**Product**
A two-handed, centre-cut bolt cutter for bolts, rod, chain and mesh.

**Who and why**
- Fitters, fencers and maintenance crews who cut steel on site without power.
- They want a tool that fits a toolbox and that one person can work by arm.

**What it must cut**
- Every day: 8 mm rod of 500 N/mm².
- Now and then: 6 mm rod hardened to 40 HRC.
- Life: at least 10,000 cuts of the 8 mm rod.

**In the hands**
- At most 450 N on each hand for the 8 mm rod.
- Hands at most 600 mm apart when wide open.
- At least 50 mm clear between the grips at the end of the stroke, for gloved fingers.
- The head stays in line with the handles and does not flop sideways.
- A handle that starts to fail must not come away in the hand.

**Size**
- At most 500 mm long, and 150 mm over the grips when the edges meet.
- At most 1.5 kg.

**Upkeep**
- The user can close worn edges by at least 0.8 mm with ordinary spanners.
- Replacement nuts and washers are standard metric items.
- Used outdoors in rain and grit, often with oily hands. The user wipes and oils it.

**Business**
- 30,000 a year.
- A middle-priced product: cost matters, but it must survive daily trade use.

**Maker**
- A hand-tool forge with its own machine shop.
- The furnace hardens whole pieces, and each piece only once. There is no local hardening.

**Design reasoning**

**What the rod asks for**

Shearing takes roughly 0.8 of the tensile strength over the rod's area. The 8 mm rod needs 50 mm² × 500 × 0.8 = 20 kN. At 40 HRC the strength is about 1,250 N/mm², so the 6 mm rod needs 28 kN, and I design for 30 kN at mid-edge. With 450 N per hand, the mild rod calls for a force ratio of at least 44 to 1.

**Why one pair of levers is too long**

With mid-edge 24.5 mm from the pivot, a simple pair of levers would need handles 44 × 24.5 = 1,080 mm long. The limit is 500 mm for the whole tool, so two levers must work in series. The handles form a toggle that spreads the jaw tails, and each jaw is a lever about its own bolt.

The jaw gives 64.5 / 24.5 = 2.6. The centre bolt lies 6.5 mm behind the line of the tail bolts and the hands work about 330 mm below it, which gives 51 as the edges meet, or about 130 overall. A toggle 12 mm deep would nearly halve that. A much shallower one would come close to dead centre, because the handles turn a little further under load.

**Opening wide enough**

Each handle swings almost 50° until the rounded ears of the two heads meet. The jaws then stand open 10.2° each, with 9.2 mm between the edges at their middle. An 8 mm rod pushed into that V rests about 24 mm above the pivots, close to mid-edge. The hands are then 2 × 335 × sin 60° = 580 mm apart.

**Two jaw bolts and a pair of plates**

Jaws crossing on one common bolt would have to be halved in thickness there. The cutting moment is 30 kN × 24.5 mm = 735 N m. In a 12 mm pad it gives about 740 MPa beside the pivot hole; in half of that, about 1,500 MPa before any notch. So each jaw has its own bolt, with the jaw pivots 32 mm apart, and two side plates tie the bolts together.

Each bolt carries 30 + 11.4 = 41 kN, half into each plate. The plates are 56 × 25 × 5.7 mm. Beside its 13.5 mm holes the front one carries 20.7 kN on 66 mm², a mean of 315 MPa; the peaks at the holes are several times that.

**Keeping the head straight**

Two jaws, two handles and the plates on five pivots have two freedoms, so the head would flop. A guide slot for the centre bolt would have to reach 82 mm below the jaw pivots when the tool is open, over the handle heads. Instead, one tooth on the right jaw works between two on the left, which costs no extra piece. The teeth lie on the side of the jaw that is pulled, so the gap beside the pivot is kept shallow.

**Jaws with one hardening**

A tough body with a locally hardened edge would be best, but the furnace treats whole pieces once. The jaws are 42CrMo4, hardened through to 55 HRC, with a blunt 76° edge and a 0.3 mm land. They are 10 mm thick, and 12 mm at the pivot.

At this volume a forging die pays, and one forging serves both jaws. It needs 5° of draft, rounded corners and 1 mm of stock on pad, eye and cutting edge. Pad, eye, teeth and bevels are milled; pad and bevels are ground after hardening.

**Closing worn edges**

Letting the handles close further hardly helps: near the end of the toggle, 2° more on each closes the edges by only 0.16 mm. So the jaw bolts are eccentric by 0.4 mm. Turning them from their new setting until the throw points to the tip closes the edges by 2 × 0.346 × (1 + 24.5/64.5) = 0.95 mm. The teeth leave room for 1.2 mm.

The rear plate is counterbored 4 mm deep. The M8 nut squeezes the counterbore's floor against the end of the bolt's small journal, which holds the setting and leaves the jaw 0.2 mm of side play. Both plates are blanked from one strip. The front one is ground and the rear one faced, since the front one's thickness and the depth of the counterbores set that play.

**Handles that are light and do not let go**

Solid 16 mm bars would weigh 1.04 kg a pair; tubes with a 2.5 mm wall weigh 0.55 kg. The hard rod puts about 505 N square to each grip, or 147 N m at the joint with the head. That is up to 500 MPa in the tube's reamed mouth, too much for mild steel, so the tubes are 42CrMo4.

Each forged head has a spigot that reaches 45 mm into its tube and backs the weld. If the weld cracks, the spigot carries the moment alone at 147,000 / 147 = 1,000 MPa, under the yield of about 1,100 MPa at 40 HRC. Head and tube are welded first and then hardened together, so each still sees the furnace once.

Once the weld has cracked right round, only friction would keep the tube from sliding off. So a 3 mm spring pin crosses tube and spigot, 30 mm from the tube's mouth. It lies parallel to the bolts, where bending pulls least: its hole takes 3% from the spigot's stiffness and under 1% from the tube's. The hole is drilled through both after welding, while they are soft.

Parallel tubes would leave only about 20 mm between the grips, and straight splayed ones would measure about 170 mm over them. So each tube splays outward, then bends back by 6.5°.

**Joining the linkage**

One head has a single centre lug, and the other is a fork that takes both that lug and a jaw tail. All three link bolts work in double shear. Their 6.9 mm shanks see about 12 kN and 810 MPa in bending, so they are hardened to 46 HRC. They are cold-headed with rolled threads, as are the jaw bolts, whose journals are then turned.

Stop lugs on the heads meet after each handle has turned 2° past the point where the empty edges touch. This spares the edges and keeps the toggle short of straight.

**Bought parts and finish**

Nuts, washers and spring washers are standard M8 and M5 items, and the handle pins standard 3 × 16 mm slotted spring pins. Grips are moulded in oil-proof NBR. Jaws, plates and bolts are blackened and oiled; the handles are powder-coated.

**Order of assembly**

1. Weld, drill, harden, pin, coat and print the handles, then push on the grips.
2. Lay the greased jaws together between the plates, and pass the eccentric bolts through from the front.
3. Fit the spring washers and M8 nuts.
4. Slide the lug head onto its jaw tail, then the fork head over its tail and the lug.
5. Fit the link bolts from the front, and their washers and nuts from behind.
6. Set the edges, lock the nuts, cut a test rod and oil the pivots.

**Check against the brief**

- 8 mm rod: it enters, and the parts are sized for 1.5 times its force. To be tested.
- 6 mm hard rod: to be tested. The 55 HRC edge is just at its limit, and each hand gives up to about 550 N, or 600 N with pivot friction, near the limit of an arm.
- Hand force, 8 mm rod half cut: about 355 N square to the grip, under 450 N. Pushed straight toward each other it is 8.0 kN × 14.4 / 264 = 436 N, met only if friction is left out. Tubes 30 mm shorter would take 8.0 kN × 14.4 / 240 = 480 N and miss by 30 N. At a friction of 0.1 in the oiled pivots, the jaw bolts add 3.4% and the link bolts about 5.3%: 436 × 1.034 × 1.053 = 475 N, missed by 25 N. So the tubes must be about 18 mm longer, which 500 mm overall just allows, and the ears must stop each handle 2° sooner to keep the hands within 600 mm. That only just reaches 450 N, so the force must also be measured on the 8 mm rod.
- Hands apart: 580 mm of 600, met.
- Clear between grips: 74 mm, and about 58 mm with the tubes sprung by full hand force. At least 50 mm: met.
- Head in line: held by the teeth, with about half a millimetre of backlash. To be tested.
- Failing handle: by calculation the spigot carries the bending once the weld has cracked right round, and the pin keeps the tube from sliding off. The 1,000 MPa leaves out the notch at the spigot's root, so how many pulls it bears must be worked out and tested.
- Length 480 mm of 500 and width 143 mm of 150: met.
- Mass: estimated at 1.3 kg, to be weighed.
- Wear take-up: 0.95 mm for 0.8, met, with 15 and 13 mm spanners.
- Standard nuts and washers: met.
- Rain, grit and oily hands: the grips are oil-proof, but their hold and the pivots' wear are not shown and need a trial.
- 10,000 cuts: to be tested. The weld and the heads' holes are the likely limits.
- Cost: not costed; to be worked out for 30,000 a year before release.

Far beyond its rating, a jaw this hard breaks rather than bends, and pieces can fly; at what load is to be tested. So the coated tubes are printed, in white oil-proof ink above the bend, with the largest rods the tool may cut, their hardness and a call for eye protection.

These weak spots stay open:
- Peak stresses under the hard rod are above the endurance limit, so it is an occasional cut; how many the tool stands must be calculated.
- Under 30 kN the jaws spring apart by an estimated 1 mm in all, so the last of a tough rod must break rather than be cut. If it hangs on, jaws and plates must be stiffer.
- Only friction holds the eccentrics, with an estimated margin of about a fifth at the worst setting. If they slip when oily, they need a positive lock.
- The pivots are unsealed and rely on oil; if grit wears them fast, they need seals.

design.py (build123d, millimetres) builds the pieces and their assembly, and ends with product, the parts list, where each made piece names the folder of its shop programs.

FILE: design.py
"""Centre-cut bolt cutter, 480 mm: two jaws between side plates, worked by the toggle of two handles.

Flat pieces lie in XY with the tool's centre line on x = 0 and the tip toward +y: the jaws with their edges touching, the heads with their lugs.
Both jaws and both handle heads are drawn on the right; the left ones are turned over in the assembly.
"""
from math import acos, asin, atan2, cos, degrees, hypot, radians, sqrt, tan

from build123d import *


# Linkage, with the edges touching
PIVOT_X, PIVOT_Z = 16, 443  # jaw pivots from the centre line, and above the grips' ends
TAIL_X, TAIL_DROP = 18.5, 64.5  # tail bolts from the centre line, and below the jaw pivots
TOGGLE = 6.5  # centre bolt below the tail bolts
# With work between the edges each handle turns on so many degrees, against the play of the pins, until the stop lugs meet
OVERTRAVEL = 2
PLAY, SIDE_PLAY = 0.1, 0.2  # on the diameter of the pivots; between the plates and in the forks
CUT_FORCE, HAND_FORCE = 30000, 505  # newtons at mid-edge and on each grip for 6 mm rod of 40 HRC; 8 mm mild steel takes 20000 and 355

# Forgings
DRAFT, CORNER_R = 5, 3

JAW_W, JAW_TIP, JAW_RIM_R = 27, 36.5, 1.5
JAW_T = 10
PAD_T, PAD_TOP, PAD_BOTTOM = 12, 7, -11  # ground pad under the plates, where the jaw is bent hardest
RAMP_L, RAMP_R = 4, 6  # from a pad down to the forged face
JAW_STOCK, EYE_PAD_L = 1, 8  # forged on pad, eye and inner edge; how far it reaches above the eye
NOSE_R, NOSE_Y = 32, 8  # the curved back, and where it begins
HEEL_X, HEEL_Y, NECK_IN, NECK_OUT, EYE_R, EYE_BLEND = 4.5, -11, 13, 23.5, 6.8, 8  # the tapering tail
EDGE_ROOT, EDGE_ANGLE, EDGE_LAND, BEVEL_RUN_OUT = 11.5, 76, 0.3, 1.5  # the edge begins between the plates, which stop the work
RECESS, RECESS_SLOPE, RECESS_R = 1, 35, 2
BACK_X, BACK_Y = 11, 14  # corner of the recess behind the edge
PANEL = [(8.5, -18), (14.5, -51), (21.5, -51), (23.5, -18)]  # recess in the tail
JAW_HOLE, LINK_HOLE = 12.5, 7
# Timing teeth, from the edge down: x, y and radius of each corner. They lie where the jaw is pulled hardest, so the gap beside the pivot
# is shallow and the one ahead of it long; both leave room for the eccentrics to close the edges by 1.2 mm
ONE_TOOTH = [(0, 10.8, 0.6), (5.3, 12, 2.6), (2.9, 2.7, 1.7), (-1.3, 5.7, 1), (-0.5, 1, 1), (2.6, 1.1, 1.7)]
TWO_TEETH = [(0, 9.7, 2.7), (-3.6, 4.2, 1), (2.2, 5, 1.7), (1.9, 0.6, 1.7), (-1.3, 0.9, 1), (-1.4, -2.1, 1), (1.9, -1.9, 1.7)]
TEETH_X, RUN_OUT = -3.5, (5, -12, 15)  # the forging's edge before they are cut; where the cut runs out into the tail

# Side plates
PLATE_L, PLATE_W, PLATE_END_R, PLATE_CORNER = 56, 25, 30, 2.5
FRONT_T = REAR_T = 5.7  # both from one strip; the front plate is ground and the rear one faced, as they set the jaws' side play
FRONT_HOLE, REAR_HOLE, REAR_DEPTH = 13.5, 11.5, 4  # the rear one is a counterbore, measured from the inner face
FLOOR_HOLE = 8.4  # in its floor: ISO 273 fine for M8

# Handle heads, from the centre bolt
HEAD_T = 18
HEAD_RIM_R, EAR_R, BOSS_R = 3, 7.5, 8
BEAM_W, WAIST_X, WINDOW_X, WINDOW_Y, WINDOW_R = 17.5, 23, 8.5, -10, 5
COLLAR_D, COLLAR_L, FLARE_R, FLARE_ANGLE = 16.5, 14, 12, 50  # the round end, and the curve that leads into it
COLLAR_X, COLLAR_Y, SPLAY = 19.5, -41, 7.5  # middle of the weld to the tube, and its slant
STOP = [(0, -33, 7, 4), (5, -32, 11.5, 7), (10, -29, 19, 11.5), (16.5, -24.5, 31, 15.5)]  # stop lug: x, y, length, thickness
STOP_ROUND = 0.4  # its corners, as a share of the thickness
SEAT_D, SEAT_T = 11.5, 17.2  # spot faces for bolt heads and nuts, and the thickness over them
SLOT_W = JAW_T + SIDE_PLAY
SLOT_FLOOR, SLOT_SLANT, SLOT_ROOT = 9, 20, 1  # the fork's floor from the centre bolt, its rise toward the ear, and its fillets
LUG_FLOOR, SAW_D = 12, 63  # in the lug head the cutter is sunk in at that slant; the wall that it leaves ties the cheeks to the lug
KNUCKLE_R, KNUCKLE_RUN, KNUCKLE_SLANT = 10, 14, 12  # room for the fork's cheeks beside the lug, and its run-out
COLLAR_RIM, WELD_BEVEL, WELD_GAP = 1.5, 45, 1.5  # where the groove begins, its bevel and its open root; the weld fills it flush
# The turned spigot backs the weld and takes about a quarter of the bending; should the weld crack, it bears the whole
SPIGOT_L, SPIGOT_PLAY, SPIGOT_ROOT, SPIGOT_CHAMFER = 45, 0.05, 1.5, 1  # length within the tube, play on the diameter, fillet, lead-in

# Bolts, nuts and washers
JAW_BOLT_AF, JAW_BOLT_HEAD = 15, 4.5
LINK_BOLT_AF, LINK_BOLT_HEAD = 9, 3
JAW_THREAD, JAW_PITCH, JAW_THREAD_L, JAW_BOLT_L = 8, 1.25, 10, 34.5  # M8
JAW_NECK, NECK_ROOT = JAW_THREAD - 0.65 * JAW_PITCH, 0.5  # left as headed behind the thread, and its fillet
SHOULDER, SHOULDER_R = FRONT_T + PAD_T + SIDE_PLAY, 1.5  # below the head; here the small journal runs out into the offset one
JOURNAL_END, JOURNAL_CHAMFER = SHOULDER + REAR_DEPTH, 0.3  # on the counterbore's floor
ECCENTRIC, THROW = 0.4, 30  # when new it points outward and so many degrees toward the tip; turned toward the tip it closes the edges
INDEX_D, INDEX_DEPTH, INDEX_AT = 2.5, 0.3, 3  # a drilled dot on the head shows where it points
LINK_THREAD, LINK_PITCH, LINK_THREAD_L = 5, 0.8, 7.5  # M5
LINK_SHANK_L = SEAT_T + 0.3  # the nut is tightened on the shoulder and leaves the fork free
LINK_NECK, LINK_NECK_L = LINK_THREAD - 0.65 * LINK_PITCH, 1  # left as headed; it centres the washer
TIP_CHAMFER = 0.6
SPRING_WASHER, WASHER_SPLIT = (8.1, 14.8, 2), 1  # DIN 127 B 8, pressed flat: bore, outside, thickness
LINK_WASHER = (5.3, 10, 1)  # ISO 7089 M5
JAW_NUT, LINK_NUT = (JAW_THREAD, 13, 6.8), (LINK_THREAD, 8, 4.7)  # ISO 4032 M8, self-locking M5: thread, flats, height of the hexagon
LINK_NUT_RING = (7.5, 6.4, 1.5)  # holds the nylon insert: foot, top, height

# Tubes and grips
TUBE_D, TUBE_UPPER, TUBE_LOWER, TUBE_BEND, TUBE_BEND_R = 16, 197.5, 120, 6.5, 100
TUBE_WALL, SOCKET_D, SOCKET_L = 2.5, 11.5, SPIGOT_L + 2  # its mouth is reamed H7 for the spigot
PIN_D, PIN_L, PIN_BORE, PIN_SLOT = 3, 16, 1.8, 0.5  # ISO 8752, as pressed into its hole
PIN_DEPTH = 30  # from the tube's mouth; it holds the tube on the spigot should the weld crack right round
GRIP_D, GRIP_L, GRIP_END_R, GRIP_LIP_R = 20, 85, 5, 1
GRIP_BORE, GRIP_FLOOR, GRIP_VENT = 15, 3, 2  # as moulded; the bore is stretched over the tube

LINK, LINK_ANGLE = hypot(TAIL_X, TOGGLE), degrees(atan2(TOGGLE, TAIL_X))
EAR = Vector(TAIL_X, TOGGLE).rotate(Axis.Z, -OVERTRAVEL)  # the tail bolt in a handle head
TAIL_SEAT, BOTH_SEATS = [(EAR.X, EAR.Y)], [(0, 0), (EAR.X, EAR.Y)]
OFFSET = Vector(ECCENTRIC, 0).rotate(Axis.Z, THROW)  # from the right bolt to its jaw's pivot
BOLT_X = PIVOT_X - OFFSET.X
MID_EDGE = (PLATE_W / 2 + JAW_TIP) / 2
COLLAR = Pos(COLLAR_X, COLLAR_Y) * Rot(Z=SPLAY)  # spigot and tube run along its -y
SPIGOT_D = SOCKET_D - SPIGOT_PLAY
SPIGOT_TOP = COLLAR_RIM - (COLLAR_D - SPIGOT_D) / 2 * tan(radians(WELD_BEVEL))
MOUTH = SPIGOT_TOP - WELD_GAP  # of the tube; the welding jig holds it there
SPIGOT_TIP = MOUTH - SPIGOT_L
STANDING, HANGING = (Align.CENTER, Align.CENTER, Align.MIN), (Align.CENTER, Align.CENTER, Align.MAX)


def polar(length, angle):
    return Vector(length, 0).rotate(Axis.Z, angle)


def forged(outline, thickness, radius):
    """An outline drafted both ways from the parting plane, with rounded edges."""
    with BuildPart() as slab:
        extrude(outline, thickness / 2, dir=(0, 0, 1), taper=DRAFT)
        fillet(slab.edges().group_by(Axis.Z)[-1], radius)
        mirror(about=Plane.XY)
    return slab.part


def jaw_forging():
    """One forging serves both jaws. It has stock on the pivot pad, on the eye and along its inner edge."""
    with BuildSketch() as outline:
        with Locations((JAW_W - NOSE_R, NOSE_Y)):
            Circle(NOSE_R)
        with Locations((-JAW_STOCK, NOSE_Y)):
            Rectangle(NOSE_R, JAW_TIP - NOSE_Y, align=Align.MIN, mode=Mode.INTERSECT)
        Polygon((JAW_W, NOSE_Y), (-JAW_STOCK, BACK_Y), (TEETH_X, NOSE_Y), (TEETH_X, -NOSE_Y / 2), (HEEL_X, HEEL_Y),
                (NECK_IN, -TAIL_DROP), (NECK_OUT, -TAIL_DROP), (JAW_W, -NOSE_Y), align=None)
        with Locations((TAIL_X, -TAIL_DROP)):
            Circle(EYE_R)
        fillet(outline.vertices().filter_by(lambda v: v.X < JAW_W - PLAY and v.Y > -TAIL_DROP / 2), CORNER_R)
        fillet(outline.vertices().filter_by(lambda v: v.Y < -TAIL_DROP / 2), EYE_BLEND)
        fillet(outline.vertices().sort_by_distance((JAW_W, -NOSE_Y))[0], NOSE_R)
    face, pad, eye, eye_top = JAW_T / 2, PAD_T / 2 + JAW_STOCK, JAW_T / 2 + JAW_STOCK, EYE_PAD_L - TAIL_DROP
    with BuildPart() as recesses:
        with BuildSketch(Plane.XY.offset(face)) as plan:
            Polygon(*PANEL, align=None)
            with Locations((BACK_X, BACK_Y)):
                Rectangle(NOSE_R, NOSE_R, align=Align.MIN)
            fillet(plan.vertices(), CORNER_R)
        extrude(amount=-RECESS, taper=RECESS_SLOPE)
        fillet(recesses.edges().group_by(Axis.Z)[0], RECESS_R)
    with BuildPart() as forging:
        extrude(outline.sketch, PAD_T, dir=(0, 0, 1), taper=DRAFT)
        with BuildSketch(Plane.YZ) as side:
            Polygon((2 * JAW_TIP, 0), (2 * JAW_TIP, face), (PAD_TOP + RAMP_L, face), (PAD_TOP, pad), (PAD_BOTTOM, pad), (PAD_BOTTOM - RAMP_L, face),
                    (eye_top + RAMP_L, face), (eye_top, eye), (-2 * TAIL_DROP, eye), (-2 * TAIL_DROP, 0), align=None)
            fillet(side.vertices().filter_by(lambda v: -TAIL_DROP < v.X < JAW_TIP), RAMP_R)
        extrude(amount=2 * JAW_W, both=True, mode=Mode.INTERSECT)
        flanks = forging.faces().filter_by(lambda f: abs(f.normal_at().Z) < 0.5)
        fillet(flanks.edges().filter_by(lambda e: e.bounding_box().min.Z > 1), JAW_RIM_R)
        add(recesses.part, mode=Mode.SUBTRACT)
        mirror(about=Plane.XY)
    return forging.part


def inner_edge(teeth):
    """The milled side of a jaw from tip to heel: cutting edge, then gaps and teeth in turn."""
    corners = [*teeth, RUN_OUT]
    with BuildLine() as side:
        FilletPolyline((0, JAW_TIP + 1), *((x, y) for x, y, _ in corners), (RUN_OUT[0], HEEL_Y - 2 * CORNER_R), radius=[r for _, _, r in corners])
    return side.wire()


def jaw(teeth):
    side = inner_edge(teeth)
    with BuildPart() as part:
        add(jaw_forging())
        with BuildSketch(Plane.YZ):  # faces of pad and eye
            Rectangle(TAIL_DROP, PAD_T)
            Rectangle(4 * TAIL_DROP, JAW_T)
        extrude(amount=2 * JAW_W, both=True, mode=Mode.INTERSECT)
        with BuildSketch():
            with BuildLine():
                add(side)
                Polyline(side @ 0, side @ 0 - (JAW_T, 0), side @ 1 - (2 * JAW_T, 0), side @ 1)
            make_face()
        extrude(amount=JAW_T, both=True, mode=Mode.SUBTRACT)
        for way in (1, -1):  # bevels
            with BuildSketch(Plane(Pos(0, EDGE_ROOT - BEVEL_RUN_OUT, way * EDGE_LAND / 2) * Rot(Y=-way * EDGE_ANGLE / 2) * Plane.YZ.location)):
                with Locations((JAW_TIP / 2, way * JAW_T / 2)):
                    RectangleRounded(JAW_TIP, JAW_T, BEVEL_RUN_OUT)
            extrude(amount=2 * JAW_T, both=True, mode=Mode.SUBTRACT)
        with Locations((PIVOT_X, 0)):
            Hole(JAW_HOLE / 2)
        with Locations((TAIL_X, -TAIL_DROP)):
            Hole(LINK_HOLE / 2)
    return part.part


def make_left_jaw():
    return jaw(TWO_TEETH)


def make_right_jaw():
    return jaw(ONE_TOOTH)


def plate(thickness, hole, depth):
    with BuildPart() as part:
        with BuildSketch() as outline:
            Rectangle(PLATE_L + 1, PLATE_W)
            for way in (1, -1):
                with Locations((way * (PLATE_L / 2 - PLATE_END_R), 0)):
                    Circle(PLATE_END_R, mode=Mode.INTERSECT)
            fillet(outline.vertices().filter_by(lambda v: abs(v.Y) > 1), PLATE_CORNER)
        extrude(amount=thickness)
        with Locations((0, 0, thickness)), GridLocations(2 * BOLT_X, 0, 2, 1):
            CounterBoreHole(FLOOR_HOLE / 2, hole / 2, depth)
    return part.part


def make_front_plate():
    return plate(FRONT_T, FRONT_HOLE, FRONT_T)


def make_rear_plate():
    return plate(REAR_T, REAR_HOLE, REAR_DEPTH)


def head_body():
    """What both handle heads share: centre boss, ear, beam, round collar, spigot and stop lug."""
    ear_top = (EAR.normalized() * sqrt(LINK**2 - EAR_R**2)).rotate(Axis.Z, degrees(asin(EAR_R / LINK)))
    beam_end = [(COLLAR * Pos(way * BEAM_W / 2, -BEAM_W / 2)).position for way in (-1, 1)]
    with BuildSketch() as outline:
        Polygon((0, 0), (0, -BOSS_R), (WINDOW_X, WINDOW_Y), *beam_end, (WAIST_X, EAR.Y), ear_top, align=None)
        Circle(BOSS_R)
        with Locations(EAR):
            Circle(EAR_R)
        fillet(outline.vertices().filter_by(lambda v: v.Y < WINDOW_Y / 2 or v.X > EAR.X), WINDOW_R)
        fillet(outline.vertices().sort_by_distance(ear_top * BOSS_R / LINK)[0], CORNER_R)
    with BuildPart() as body:
        add(forged(outline.sketch, HEAD_T, HEAD_RIM_R))
        with BuildSketch(Plane(COLLAR)):
            with BuildLine():
                flare = JernArc((COLLAR_D / 2, COLLAR_L), (0, 1), FLARE_R, -FLARE_ANGLE)
                Polyline(flare @ 1, (HEAD_T, COLLAR_L), (HEAD_T, -HEAD_T), (0, -HEAD_T), (0, COLLAR_RIM), (COLLAR_D / 2, COLLAR_RIM), flare @ 0)
            make_face()
        revolve(axis=Axis.Y.located(COLLAR), mode=Mode.SUBTRACT)
        with BuildSketch(Plane(COLLAR)) as spigot:
            Polygon((0, COLLAR_RIM), (0, SPIGOT_TIP), (SPIGOT_D / 2, SPIGOT_TIP), (SPIGOT_D / 2, SPIGOT_TOP), (COLLAR_D / 2, COLLAR_RIM), align=None)
            fillet(spigot.vertices().sort_by_distance((SPIGOT_D / 2, SPIGOT_TOP))[0], SPIGOT_ROOT)
            chamfer(spigot.vertices().sort_by_distance((SPIGOT_D / 2, SPIGOT_TIP))[0], SPIGOT_CHAMFER)
        revolve(axis=Axis.Y.located(COLLAR))
        for x, y, length, thickness in STOP:
            with BuildSketch(Plane.YZ.offset(x)), Locations((y, 0)):
                RectangleRounded(length, thickness, STOP_ROUND * thickness)
        loft()
    return body.part


def handle_head(seats):
    """A head with its holes and spot faces."""
    with BuildPart() as head:
        add(head_body())
        with Locations(COLLAR * Pos(0, MOUTH - PIN_DEPTH)):
            Hole(PIN_D / 2)
        with Locations(*BOTH_SEATS):
            Hole(LINK_HOLE / 2)
        for face in (Plane.XY.offset(SEAT_T / 2), Plane.XY.offset(-SEAT_T / 2 - HEAD_T)):
            with Locations(face), Locations(*seats):
                Cylinder(SEAT_D / 2, HEAD_T, align=STANDING, mode=Mode.SUBTRACT)
    return head.part


def make_fork_head():
    with BuildPart() as head:
        add(handle_head(BOTH_SEATS))
        with BuildSketch(Plane.YZ.rotated((0, 0, SLOT_SLANT))), Locations((BEAM_W - SLOT_FLOOR, 0)):
            RectangleRounded(2 * BEAM_W, SLOT_W, SLOT_ROOT)
        extrude(amount=2 * BEAM_W, both=True, mode=Mode.SUBTRACT)
    return head.part


def make_lug_head():
    with BuildPart() as head:
        add(handle_head(TAIL_SEAT))
        with Locations(polar(LUG_FLOOR + SAW_D / 2, SLOT_SLANT)):
            Cylinder(SAW_D / 2, SLOT_W, mode=Mode.SUBTRACT)
        for face in (Plane.XY.offset(JAW_T / 2), Plane.XY.offset(-JAW_T / 2 - HEAD_T)):
            with BuildSketch(face), Locations(Rot(Z=-KNUCKLE_SLANT) * Pos(0, -KNUCKLE_RUN / 2)):
                SlotCenterToCenter(KNUCKLE_RUN, 2 * KNUCKLE_R, rotation=90)
        extrude(amount=HEAD_T, mode=Mode.SUBTRACT)
    return head.part


def tube_path():
    with BuildLine() as path:
        upper = Line((0, 0), (0, -TUBE_UPPER))
        bend = JernArc(upper @ 1, upper % 1, TUBE_BEND_R, -TUBE_BEND)
        PolarLine(bend @ 1, TUBE_LOWER, direction=bend % 1)
    return path.wire()


def make_handle_tube():
    with BuildPart() as tube:
        with BuildSketch(Plane.XZ):
            Circle(TUBE_D / 2)
            Circle(TUBE_D / 2 - TUBE_WALL, mode=Mode.SUBTRACT)
        sweep(path=tube_path())
        with BuildSketch(Plane.XZ):
            Circle(SOCKET_D / 2)
        extrude(amount=SOCKET_L, mode=Mode.SUBTRACT)
        with Locations((0, -PIN_DEPTH)):  # drilled through tube and spigot together, after welding
            Hole(PIN_D / 2)
    return tube.part


def make_grip():
    """Its origin is the middle of its floor, where the tube ends; the vent lets the air out as it is pushed on."""
    with BuildPart() as grip:
        with Locations((0, 0, -GRIP_FLOOR)):
            Cylinder(GRIP_D / 2, GRIP_L, align=STANDING)
        fillet(grip.edges().sort_by(Axis.Z)[0], GRIP_END_R)
        fillet(grip.edges().sort_by(Axis.Z)[-1], GRIP_LIP_R)
        Cylinder(GRIP_BORE / 2, GRIP_L, align=STANDING, mode=Mode.SUBTRACT)
        Hole(GRIP_VENT / 2)
    return grip.part


def hexagon(flats, height, both=False):
    """A bolt head or nut on z = 0, its corners chamfered at 30 degrees."""
    rim, drop = 0.6 * flats, 0.12 * flats * tan(radians(30))
    with BuildPart() as part:
        with BuildSketch():
            RegularPolygon(flats / 2, 6, major_radius=False)
        extrude(amount=height)
        with BuildSketch(Plane.XZ):
            Polygon((0, 0), (0.48 * flats, 0), (rim, drop * both), (rim, height - drop), (0.48 * flats, height), (0, height), align=None)
        revolve(mode=Mode.INTERSECT)
    return part.part


def make_eccentric_bolt():
    """The nut clamps the floor of the rear plate's counterbore against the small journal's end: that holds the setting and leaves the jaw free."""
    small = (REAR_HOLE - PLAY) / 2
    with BuildPart() as bolt:
        add(hexagon(JAW_BOLT_AF, JAW_BOLT_HEAD))
        Cylinder((FRONT_HOLE - PLAY) / 2, FRONT_T, align=HANGING)
        with Locations((ECCENTRIC, 0)):
            Cylinder((JAW_HOLE - PLAY) / 2, SHOULDER, align=HANGING)
        with Locations((0, 0, -SHOULDER)):
            Torus(small + SHOULDER_R, SHOULDER_R, mode=Mode.SUBTRACT)
            Cylinder(small, REAR_DEPTH, align=HANGING)
        chamfer(bolt.edges().sort_by(Axis.Z)[0], JOURNAL_CHAMFER)
        Cylinder(JAW_NECK / 2, JAW_BOLT_L, align=HANGING)
        fillet(bolt.edges().filter_by_position(Axis.Z, -JOURNAL_END, -JOURNAL_END).sort_by(SortBy.RADIUS)[0], NECK_ROOT)
        with Locations((0, 0, -JAW_BOLT_L)):
            Cylinder(JAW_THREAD / 2, JAW_THREAD_L, align=STANDING)
        chamfer(bolt.edges().sort_by(Axis.Z)[0], TIP_CHAMFER)
        with Locations((INDEX_AT, 0, JAW_BOLT_HEAD)):
            Hole(INDEX_D / 2, INDEX_DEPTH)
    return bolt.part


def make_link_bolt():
    with BuildPart() as bolt:
        add(hexagon(LINK_BOLT_AF, LINK_BOLT_HEAD))
        Cylinder((LINK_HOLE - PLAY) / 2, LINK_SHANK_L, align=HANGING)
        Cylinder(LINK_NECK / 2, LINK_SHANK_L + LINK_NECK_L, align=HANGING)
        with Locations((0, 0, -LINK_SHANK_L - LINK_NECK_L)):
            Cylinder(LINK_THREAD / 2, LINK_THREAD_L, align=HANGING)
        chamfer(bolt.edges().sort_by(Axis.Z)[0], TIP_CHAMFER)
    return bolt.part


def nut(thread, flats, height):
    with BuildPart() as part:
        add(hexagon(flats, height, both=True))
        Hole(thread / 2)
    return part.part


def make_jaw_nut():
    return nut(*JAW_NUT)


def make_link_nut():
    foot, top, height = LINK_NUT_RING
    with BuildPart() as part:
        add(nut(*LINK_NUT))
        with Locations((0, 0, LINK_NUT[2])):
            Cone(foot / 2, top / 2, height, align=STANDING)
        Hole(LINK_THREAD / 2)
    return part.part


def washer(bore, outside, thickness):
    with BuildPart() as part:
        Cylinder(outside / 2, thickness, align=STANDING)
        Hole(bore / 2)
    return part.part


def make_link_washer():
    return washer(*LINK_WASHER)


def make_spring_washer():
    outside = SPRING_WASHER[1]
    with BuildPart() as part:
        add(washer(*SPRING_WASHER))
        with Locations((outside / 2, 0)):
            Box(outside, WASHER_SPLIT, outside, mode=Mode.SUBTRACT)
    return part.part


def make_handle_pin():
    with BuildPart() as part:
        Cylinder(PIN_D / 2, PIN_L)
        Hole(PIN_BORE / 2)
        with Locations((PIN_D / 2, 0)):
            Box(PIN_D, PIN_SLOT, 2 * PIN_L, mode=Mode.SUBTRACT)
    return part.part

def jaw_angle(handle):
    """Degrees that a jaw is open when its handle has swung out by so many."""
    lean, tail = atan2(TAIL_X - PIVOT_X, TAIL_DROP), hypot(TAIL_X - PIVOT_X, TAIL_DROP)
    return degrees(lean - asin((LINK * cos(radians(LINK_ANGLE + handle)) - PIVOT_X) / tail))


# Each handle swings until the drafted ears of the two heads meet; the edges then stand 9.2 apart at their middle.
WIDE_OPEN = degrees(acos((EAR_R - SLOT_W / 2 * tan(radians(DRAFT))) / LINK)) - LINK_ANGLE

if __name__ == "__main__":
    upright = Pos(Z=PIVOT_Z) * Rot(X=90)
    right, left = upright, upright * Rot(Y=180)
    swung = Pos(0, -TAIL_DROP - TOGGLE) * Rot(Z=OVERTRAVEL)
    mouth = Pos(Y=MOUTH)
    tube_end = mouth * Pos(tube_path() @ 1) * Rot(Z=-TUBE_BEND) * Rot(X=-90)
    plates = upright * Pos(Y=-OFFSET.Y)
    jaw_bolts = [plates * Pos(-BOLT_X, 0) * Rot(Z=180 - THROW), plates * Pos(BOLT_X, 0) * Rot(Z=THROW)]
    link_bolts = [upright * Pos(x, -TAIL_DROP - drop) * Rot(Z=90) for x, drop in ((-TAIL_X, 0), (0, TOGGLE), (TAIL_X, 0))]
    inner = (PAD_T + SIDE_PLAY) / 2
    rear = -inner - REAR_T
    tube, grip, jaw_bolt, link_bolt = make_handle_tube(), make_grip(), make_eccentric_bolt(), make_link_bolt()

    spring_washer, jaw_nut, link_washer, link_nut = make_spring_washer(), make_jaw_nut(), make_link_washer(), make_link_nut()
    handle_pin = make_handle_pin()
    shoulder = Pos(Z=SEAT_T / 2 - LINK_SHANK_L) * Rot(X=180)
    assembly = Compound(children=[
        plates * Pos(Z=inner) * make_front_plate(),  # Front plate-1
        plates * Pos(Z=rear) * make_rear_plate(),  # Rear plate-1
        left * make_left_jaw(),  # Left jaw-1
        right * make_right_jaw(),  # Right jaw-1
        left * swung * make_lug_head(),  # Lug head-1
        right * swung * make_fork_head(),  # Fork head-1
        *[side * swung * COLLAR * mouth * tube for side in (left, right)],  # Handle tube
        *[side * swung * COLLAR * tube_end * grip for side in (left, right)],  # Grip
        *[at * Pos(Z=inner + FRONT_T) * jaw_bolt for at in jaw_bolts],  # Eccentric bolt
        *[at * Pos(Z=rear) * Rot(X=180) * spring_washer for at in jaw_bolts],  # Spring washer
        *[at * Pos(Z=rear - SPRING_WASHER[2]) * Rot(X=180) * jaw_nut for at in jaw_bolts],  # Jaw nut
        *[at * Pos(Z=SEAT_T / 2) * link_bolt for at in link_bolts],  # Link bolt
        *[at * shoulder * link_washer for at in link_bolts],  # Link washer
        *[at * shoulder * Pos(Z=LINK_WASHER[2]) * link_nut for at in link_bolts],  # Link nut
        *[side * swung * COLLAR * mouth * Pos(0, -PIN_DEPTH) * handle_pin for side in (left, right)],  # Handle pin
    ])

    front, back = [0, -1, 0], [0, 1, 0]
    left_tail, centre, right_tail = (list(at.position) for at in link_bolts)
    swing, rock = [0, 2 * WIDE_OPEN], [0, jaw_angle(WIDE_OPEN)]
    down_tube = [list((side * swung * COLLAR).y_axis.direction * -1) for side in (left, right)]
    down_grip = [list((side * swung * COLLAR * tube_end).z_axis.direction * -1) for side in (left, right)]
    product = {
        "name": "Bolt cutter, 480 mm",
        "yearly": 30000,
        "pieces": {
            "Front plate": {"folder": "front_plate", "material": "alloy steel 42CrMo4", "finish": "blackened steel"},
            "Rear plate": {"folder": "rear_plate", "material": "alloy steel 42CrMo4", "finish": "blackened steel"},
            "Left jaw": {"folder": "left_jaw", "material": "alloy steel 42CrMo4", "finish": "blackened steel"},
            "Right jaw": {"folder": "right_jaw", "material": "alloy steel 42CrMo4", "finish": "blackened steel"},
            "Lug head": {"folder": "lug_head", "material": "alloy steel 42CrMo4", "finish": "#a50e1e paint"},
            "Fork head": {"folder": "fork_head", "material": "alloy steel 42CrMo4", "finish": "#a50e1e paint"},
            # Printed in white above the bend: the largest rods, their hardness and a call for eye protection
            "Handle tube": {"folder": "handle_tube", "material": "alloy steel 42CrMo4", "finish": "#a50e1e paint"},
            "Grip": {"folder": "grip", "material": "rubber NBR", "finish": "black rubber"},
            "Eccentric bolt": {"folder": "eccentric_bolt", "material": "alloy steel 42CrMo4", "finish": "blackened steel",
                               "threads": [{"male": True, "d": JAW_THREAD, "pitch": JAW_PITCH, "from": [0, 0, JAW_THREAD_L - JAW_BOLT_L], "to": [0, 0, -JAW_BOLT_L]}]},
            "Link bolt": {"folder": "link_bolt", "material": "alloy steel 42CrMo4", "finish": "blackened steel",
                          "threads": [{"male": True, "d": LINK_THREAD, "pitch": LINK_PITCH, "from": [0, 0, -LINK_SHANK_L - LINK_NECK_L],
                                       "to": [0, 0, -LINK_SHANK_L - LINK_NECK_L - LINK_THREAD_L]}]},
            "Spring washer": {"bought": "split spring washer DIN 127 B 8", "material": "spring steel", "finish": "blackened steel", "grams": 1.8},
            "Jaw nut": {"bought": "ISO4032 M8", "finish": "blackened steel"},  # class 10, tightened to 25 N m
            "Link washer": {"bought": "ISO7089 M5", "finish": "blackened steel"},
            "Link nut": {"bought": "ISO7040 M5", "finish": "blackened steel"},  # self-locking
            "Handle pin": {"bought": "slotted spring pin ISO 8752 3 x 16", "material": "spring steel", "finish": "#a50e1e paint", "grams": 0.5},  # coated with the handle
        },
        "bodies": {
            # With its nut slackened each eccentric bolt turns to set the edges, its dot the mirror of the other's; here it stays locked
            "plates": ["Front plate-1", "Rear plate-1", "Eccentric bolt-1", "Eccentric bolt-2", "Spring washer-1", "Spring washer-2", "Jaw nut-1", "Jaw nut-2"],
            "left jaw": ["Left jaw-1"],
            "right jaw": ["Right jaw-1"],
            # A link bolt with its washer and nut is free to turn in the fork; here it goes with the handle
            "left handle": ["Lug head-1", "Handle tube-1", "Handle pin-1", "Grip-1", "Link bolt-1", "Link washer-1", "Link nut-1"],
            "right handle": ["Fork head-1", "Handle tube-2", "Handle pin-2", "Grip-2", *(f"Link {piece}-{k}" for piece in ("bolt", "washer", "nut") for k in (2, 3))],
        },
        "joins": [["Handle tube-1", "Lug head-1", "weld"], ["Handle tube-2", "Fork head-1", "weld"],  # TIG-welded all round onto the spigot, then hardened as one
                  ["Handle pin-1", "Handle tube-1", "press"], ["Handle pin-1", "Lug head-1", "press"],
                  ["Handle pin-2", "Handle tube-2", "press"], ["Handle pin-2", "Fork head-1", "press"],
                  ["Grip-1", "Handle tube-1", "press"], ["Grip-2", "Handle tube-2", "press"]],
        "joints": [
            {"name": "left jaw", "type": "hinge", "on": "plates", "moves": "left jaw", "at": [-PIVOT_X, 0, PIVOT_Z], "axis": front, "range": rock},
            {"name": "right jaw", "type": "hinge", "on": "plates", "moves": "right jaw", "at": [PIVOT_X, 0, PIVOT_Z], "axis": back, "range": rock},
            {"name": "left tail", "type": "hinge", "on": "left jaw", "moves": "left handle", "at": left_tail, "axis": back,
             "range": [both / 2 + jaw_turn for both, jaw_turn in zip(swing, rock)]},
            {"name": "handles", "type": "hinge", "on": "left handle", "moves": "right handle", "at": centre, "axis": front, "range": swing, "holds_by": "hand"},
        ],
        "loops": [{"between": ["right jaw", "right handle"], "at": right_tail, "axis": front}],
        "couples": [{"follows": "right jaw", "drive": "left jaw", "ratio": 1, "between": ["Right jaw-1", "Left jaw-1"]}],
        "stops": [{"joint": "handles", "at": swing[0], "between": ["Left jaw-1", "Right jaw-1"]},
                  {"joint": "handles", "at": swing[1], "between": ["Lug head-1", "Fork head-1"]}],
        "order": [
            {"put": ["Rear plate-1"]},
            {"put": ["Left jaw-1"], "from": front, "travel": 20},
            {"put": ["Right jaw-1"], "from": front, "travel": 20},
            {"put": ["Front plate-1"], "from": front, "travel": 20},
            {"put": ["Eccentric bolt-1", "Eccentric bolt-2"], "from": front, "travel": 35},
            {"put": ["Spring washer-1", "Spring washer-2"], "from": back, "travel": 15},
            {"put": ["Jaw nut-1", "Jaw nut-2"], "from": back, "travel": 15},
            *[step for k, (name, head) in enumerate([("left handle", "Lug head-1"), ("right handle", "Fork head-1")]) for step in (
                {"group": name, "steps": [{"put": [head]},
                                          {"put": [f"Handle tube-{k + 1}"], "from": down_tube[k], "travel": SPIGOT_L + 10},
                                          {"put": [f"Handle pin-{k + 1}"], "from": front, "travel": PIN_L + 10},
                                          {"put": [f"Grip-{k + 1}"], "from": down_grip[k], "travel": GRIP_L + 10}]},
                {"put": [f"@{name}"], "from": [k, 0, -1], "travel": 60})],
            {"put": ["Link bolt-1", "Link bolt-2", "Link bolt-3"], "from": front, "travel": 30},
            {"put": ["Link washer-1", "Link washer-2", "Link washer-3"], "from": back, "travel": 15},
            {"put": ["Link nut-1", "Link nut-2", "Link nut-3"], "from": back, "travel": 15},
        ],
        "show": [{"move": {"handles": swing[1]}, "seconds": 1.5}, {"move": {"handles": swing[0]}, "seconds": 1.8},
                 {"move": {"handles": swing[1] / 2}, "seconds": 1}, {"move": {"handles": swing[0]}, "seconds": 1.5}],
        "stands": False,
        "spec": {"size": [None, None, PIVOT_Z + JAW_TIP],
                 "loads": [{"joint": "handles", "newtons": HAND_FORCE},
                           {"on": "Left jaw-1", "newtons": CUT_FORCE, "way": [-1, 0, 0], "at": [0, 0, PIVOT_Z + MID_EDGE]},
                           {"on": "Right jaw-1", "newtons": CUT_FORCE, "way": [1, 0, 0], "at": [0, 0, PIVOT_Z + MID_EDGE]}],
                 "work": [{"drive": "handles", "by": "arm", "out": "right jaw", "travel": round(jaw_angle(WIDE_OPEN), 1), "newtons": CUT_FORCE * MID_EDGE}]},
    }
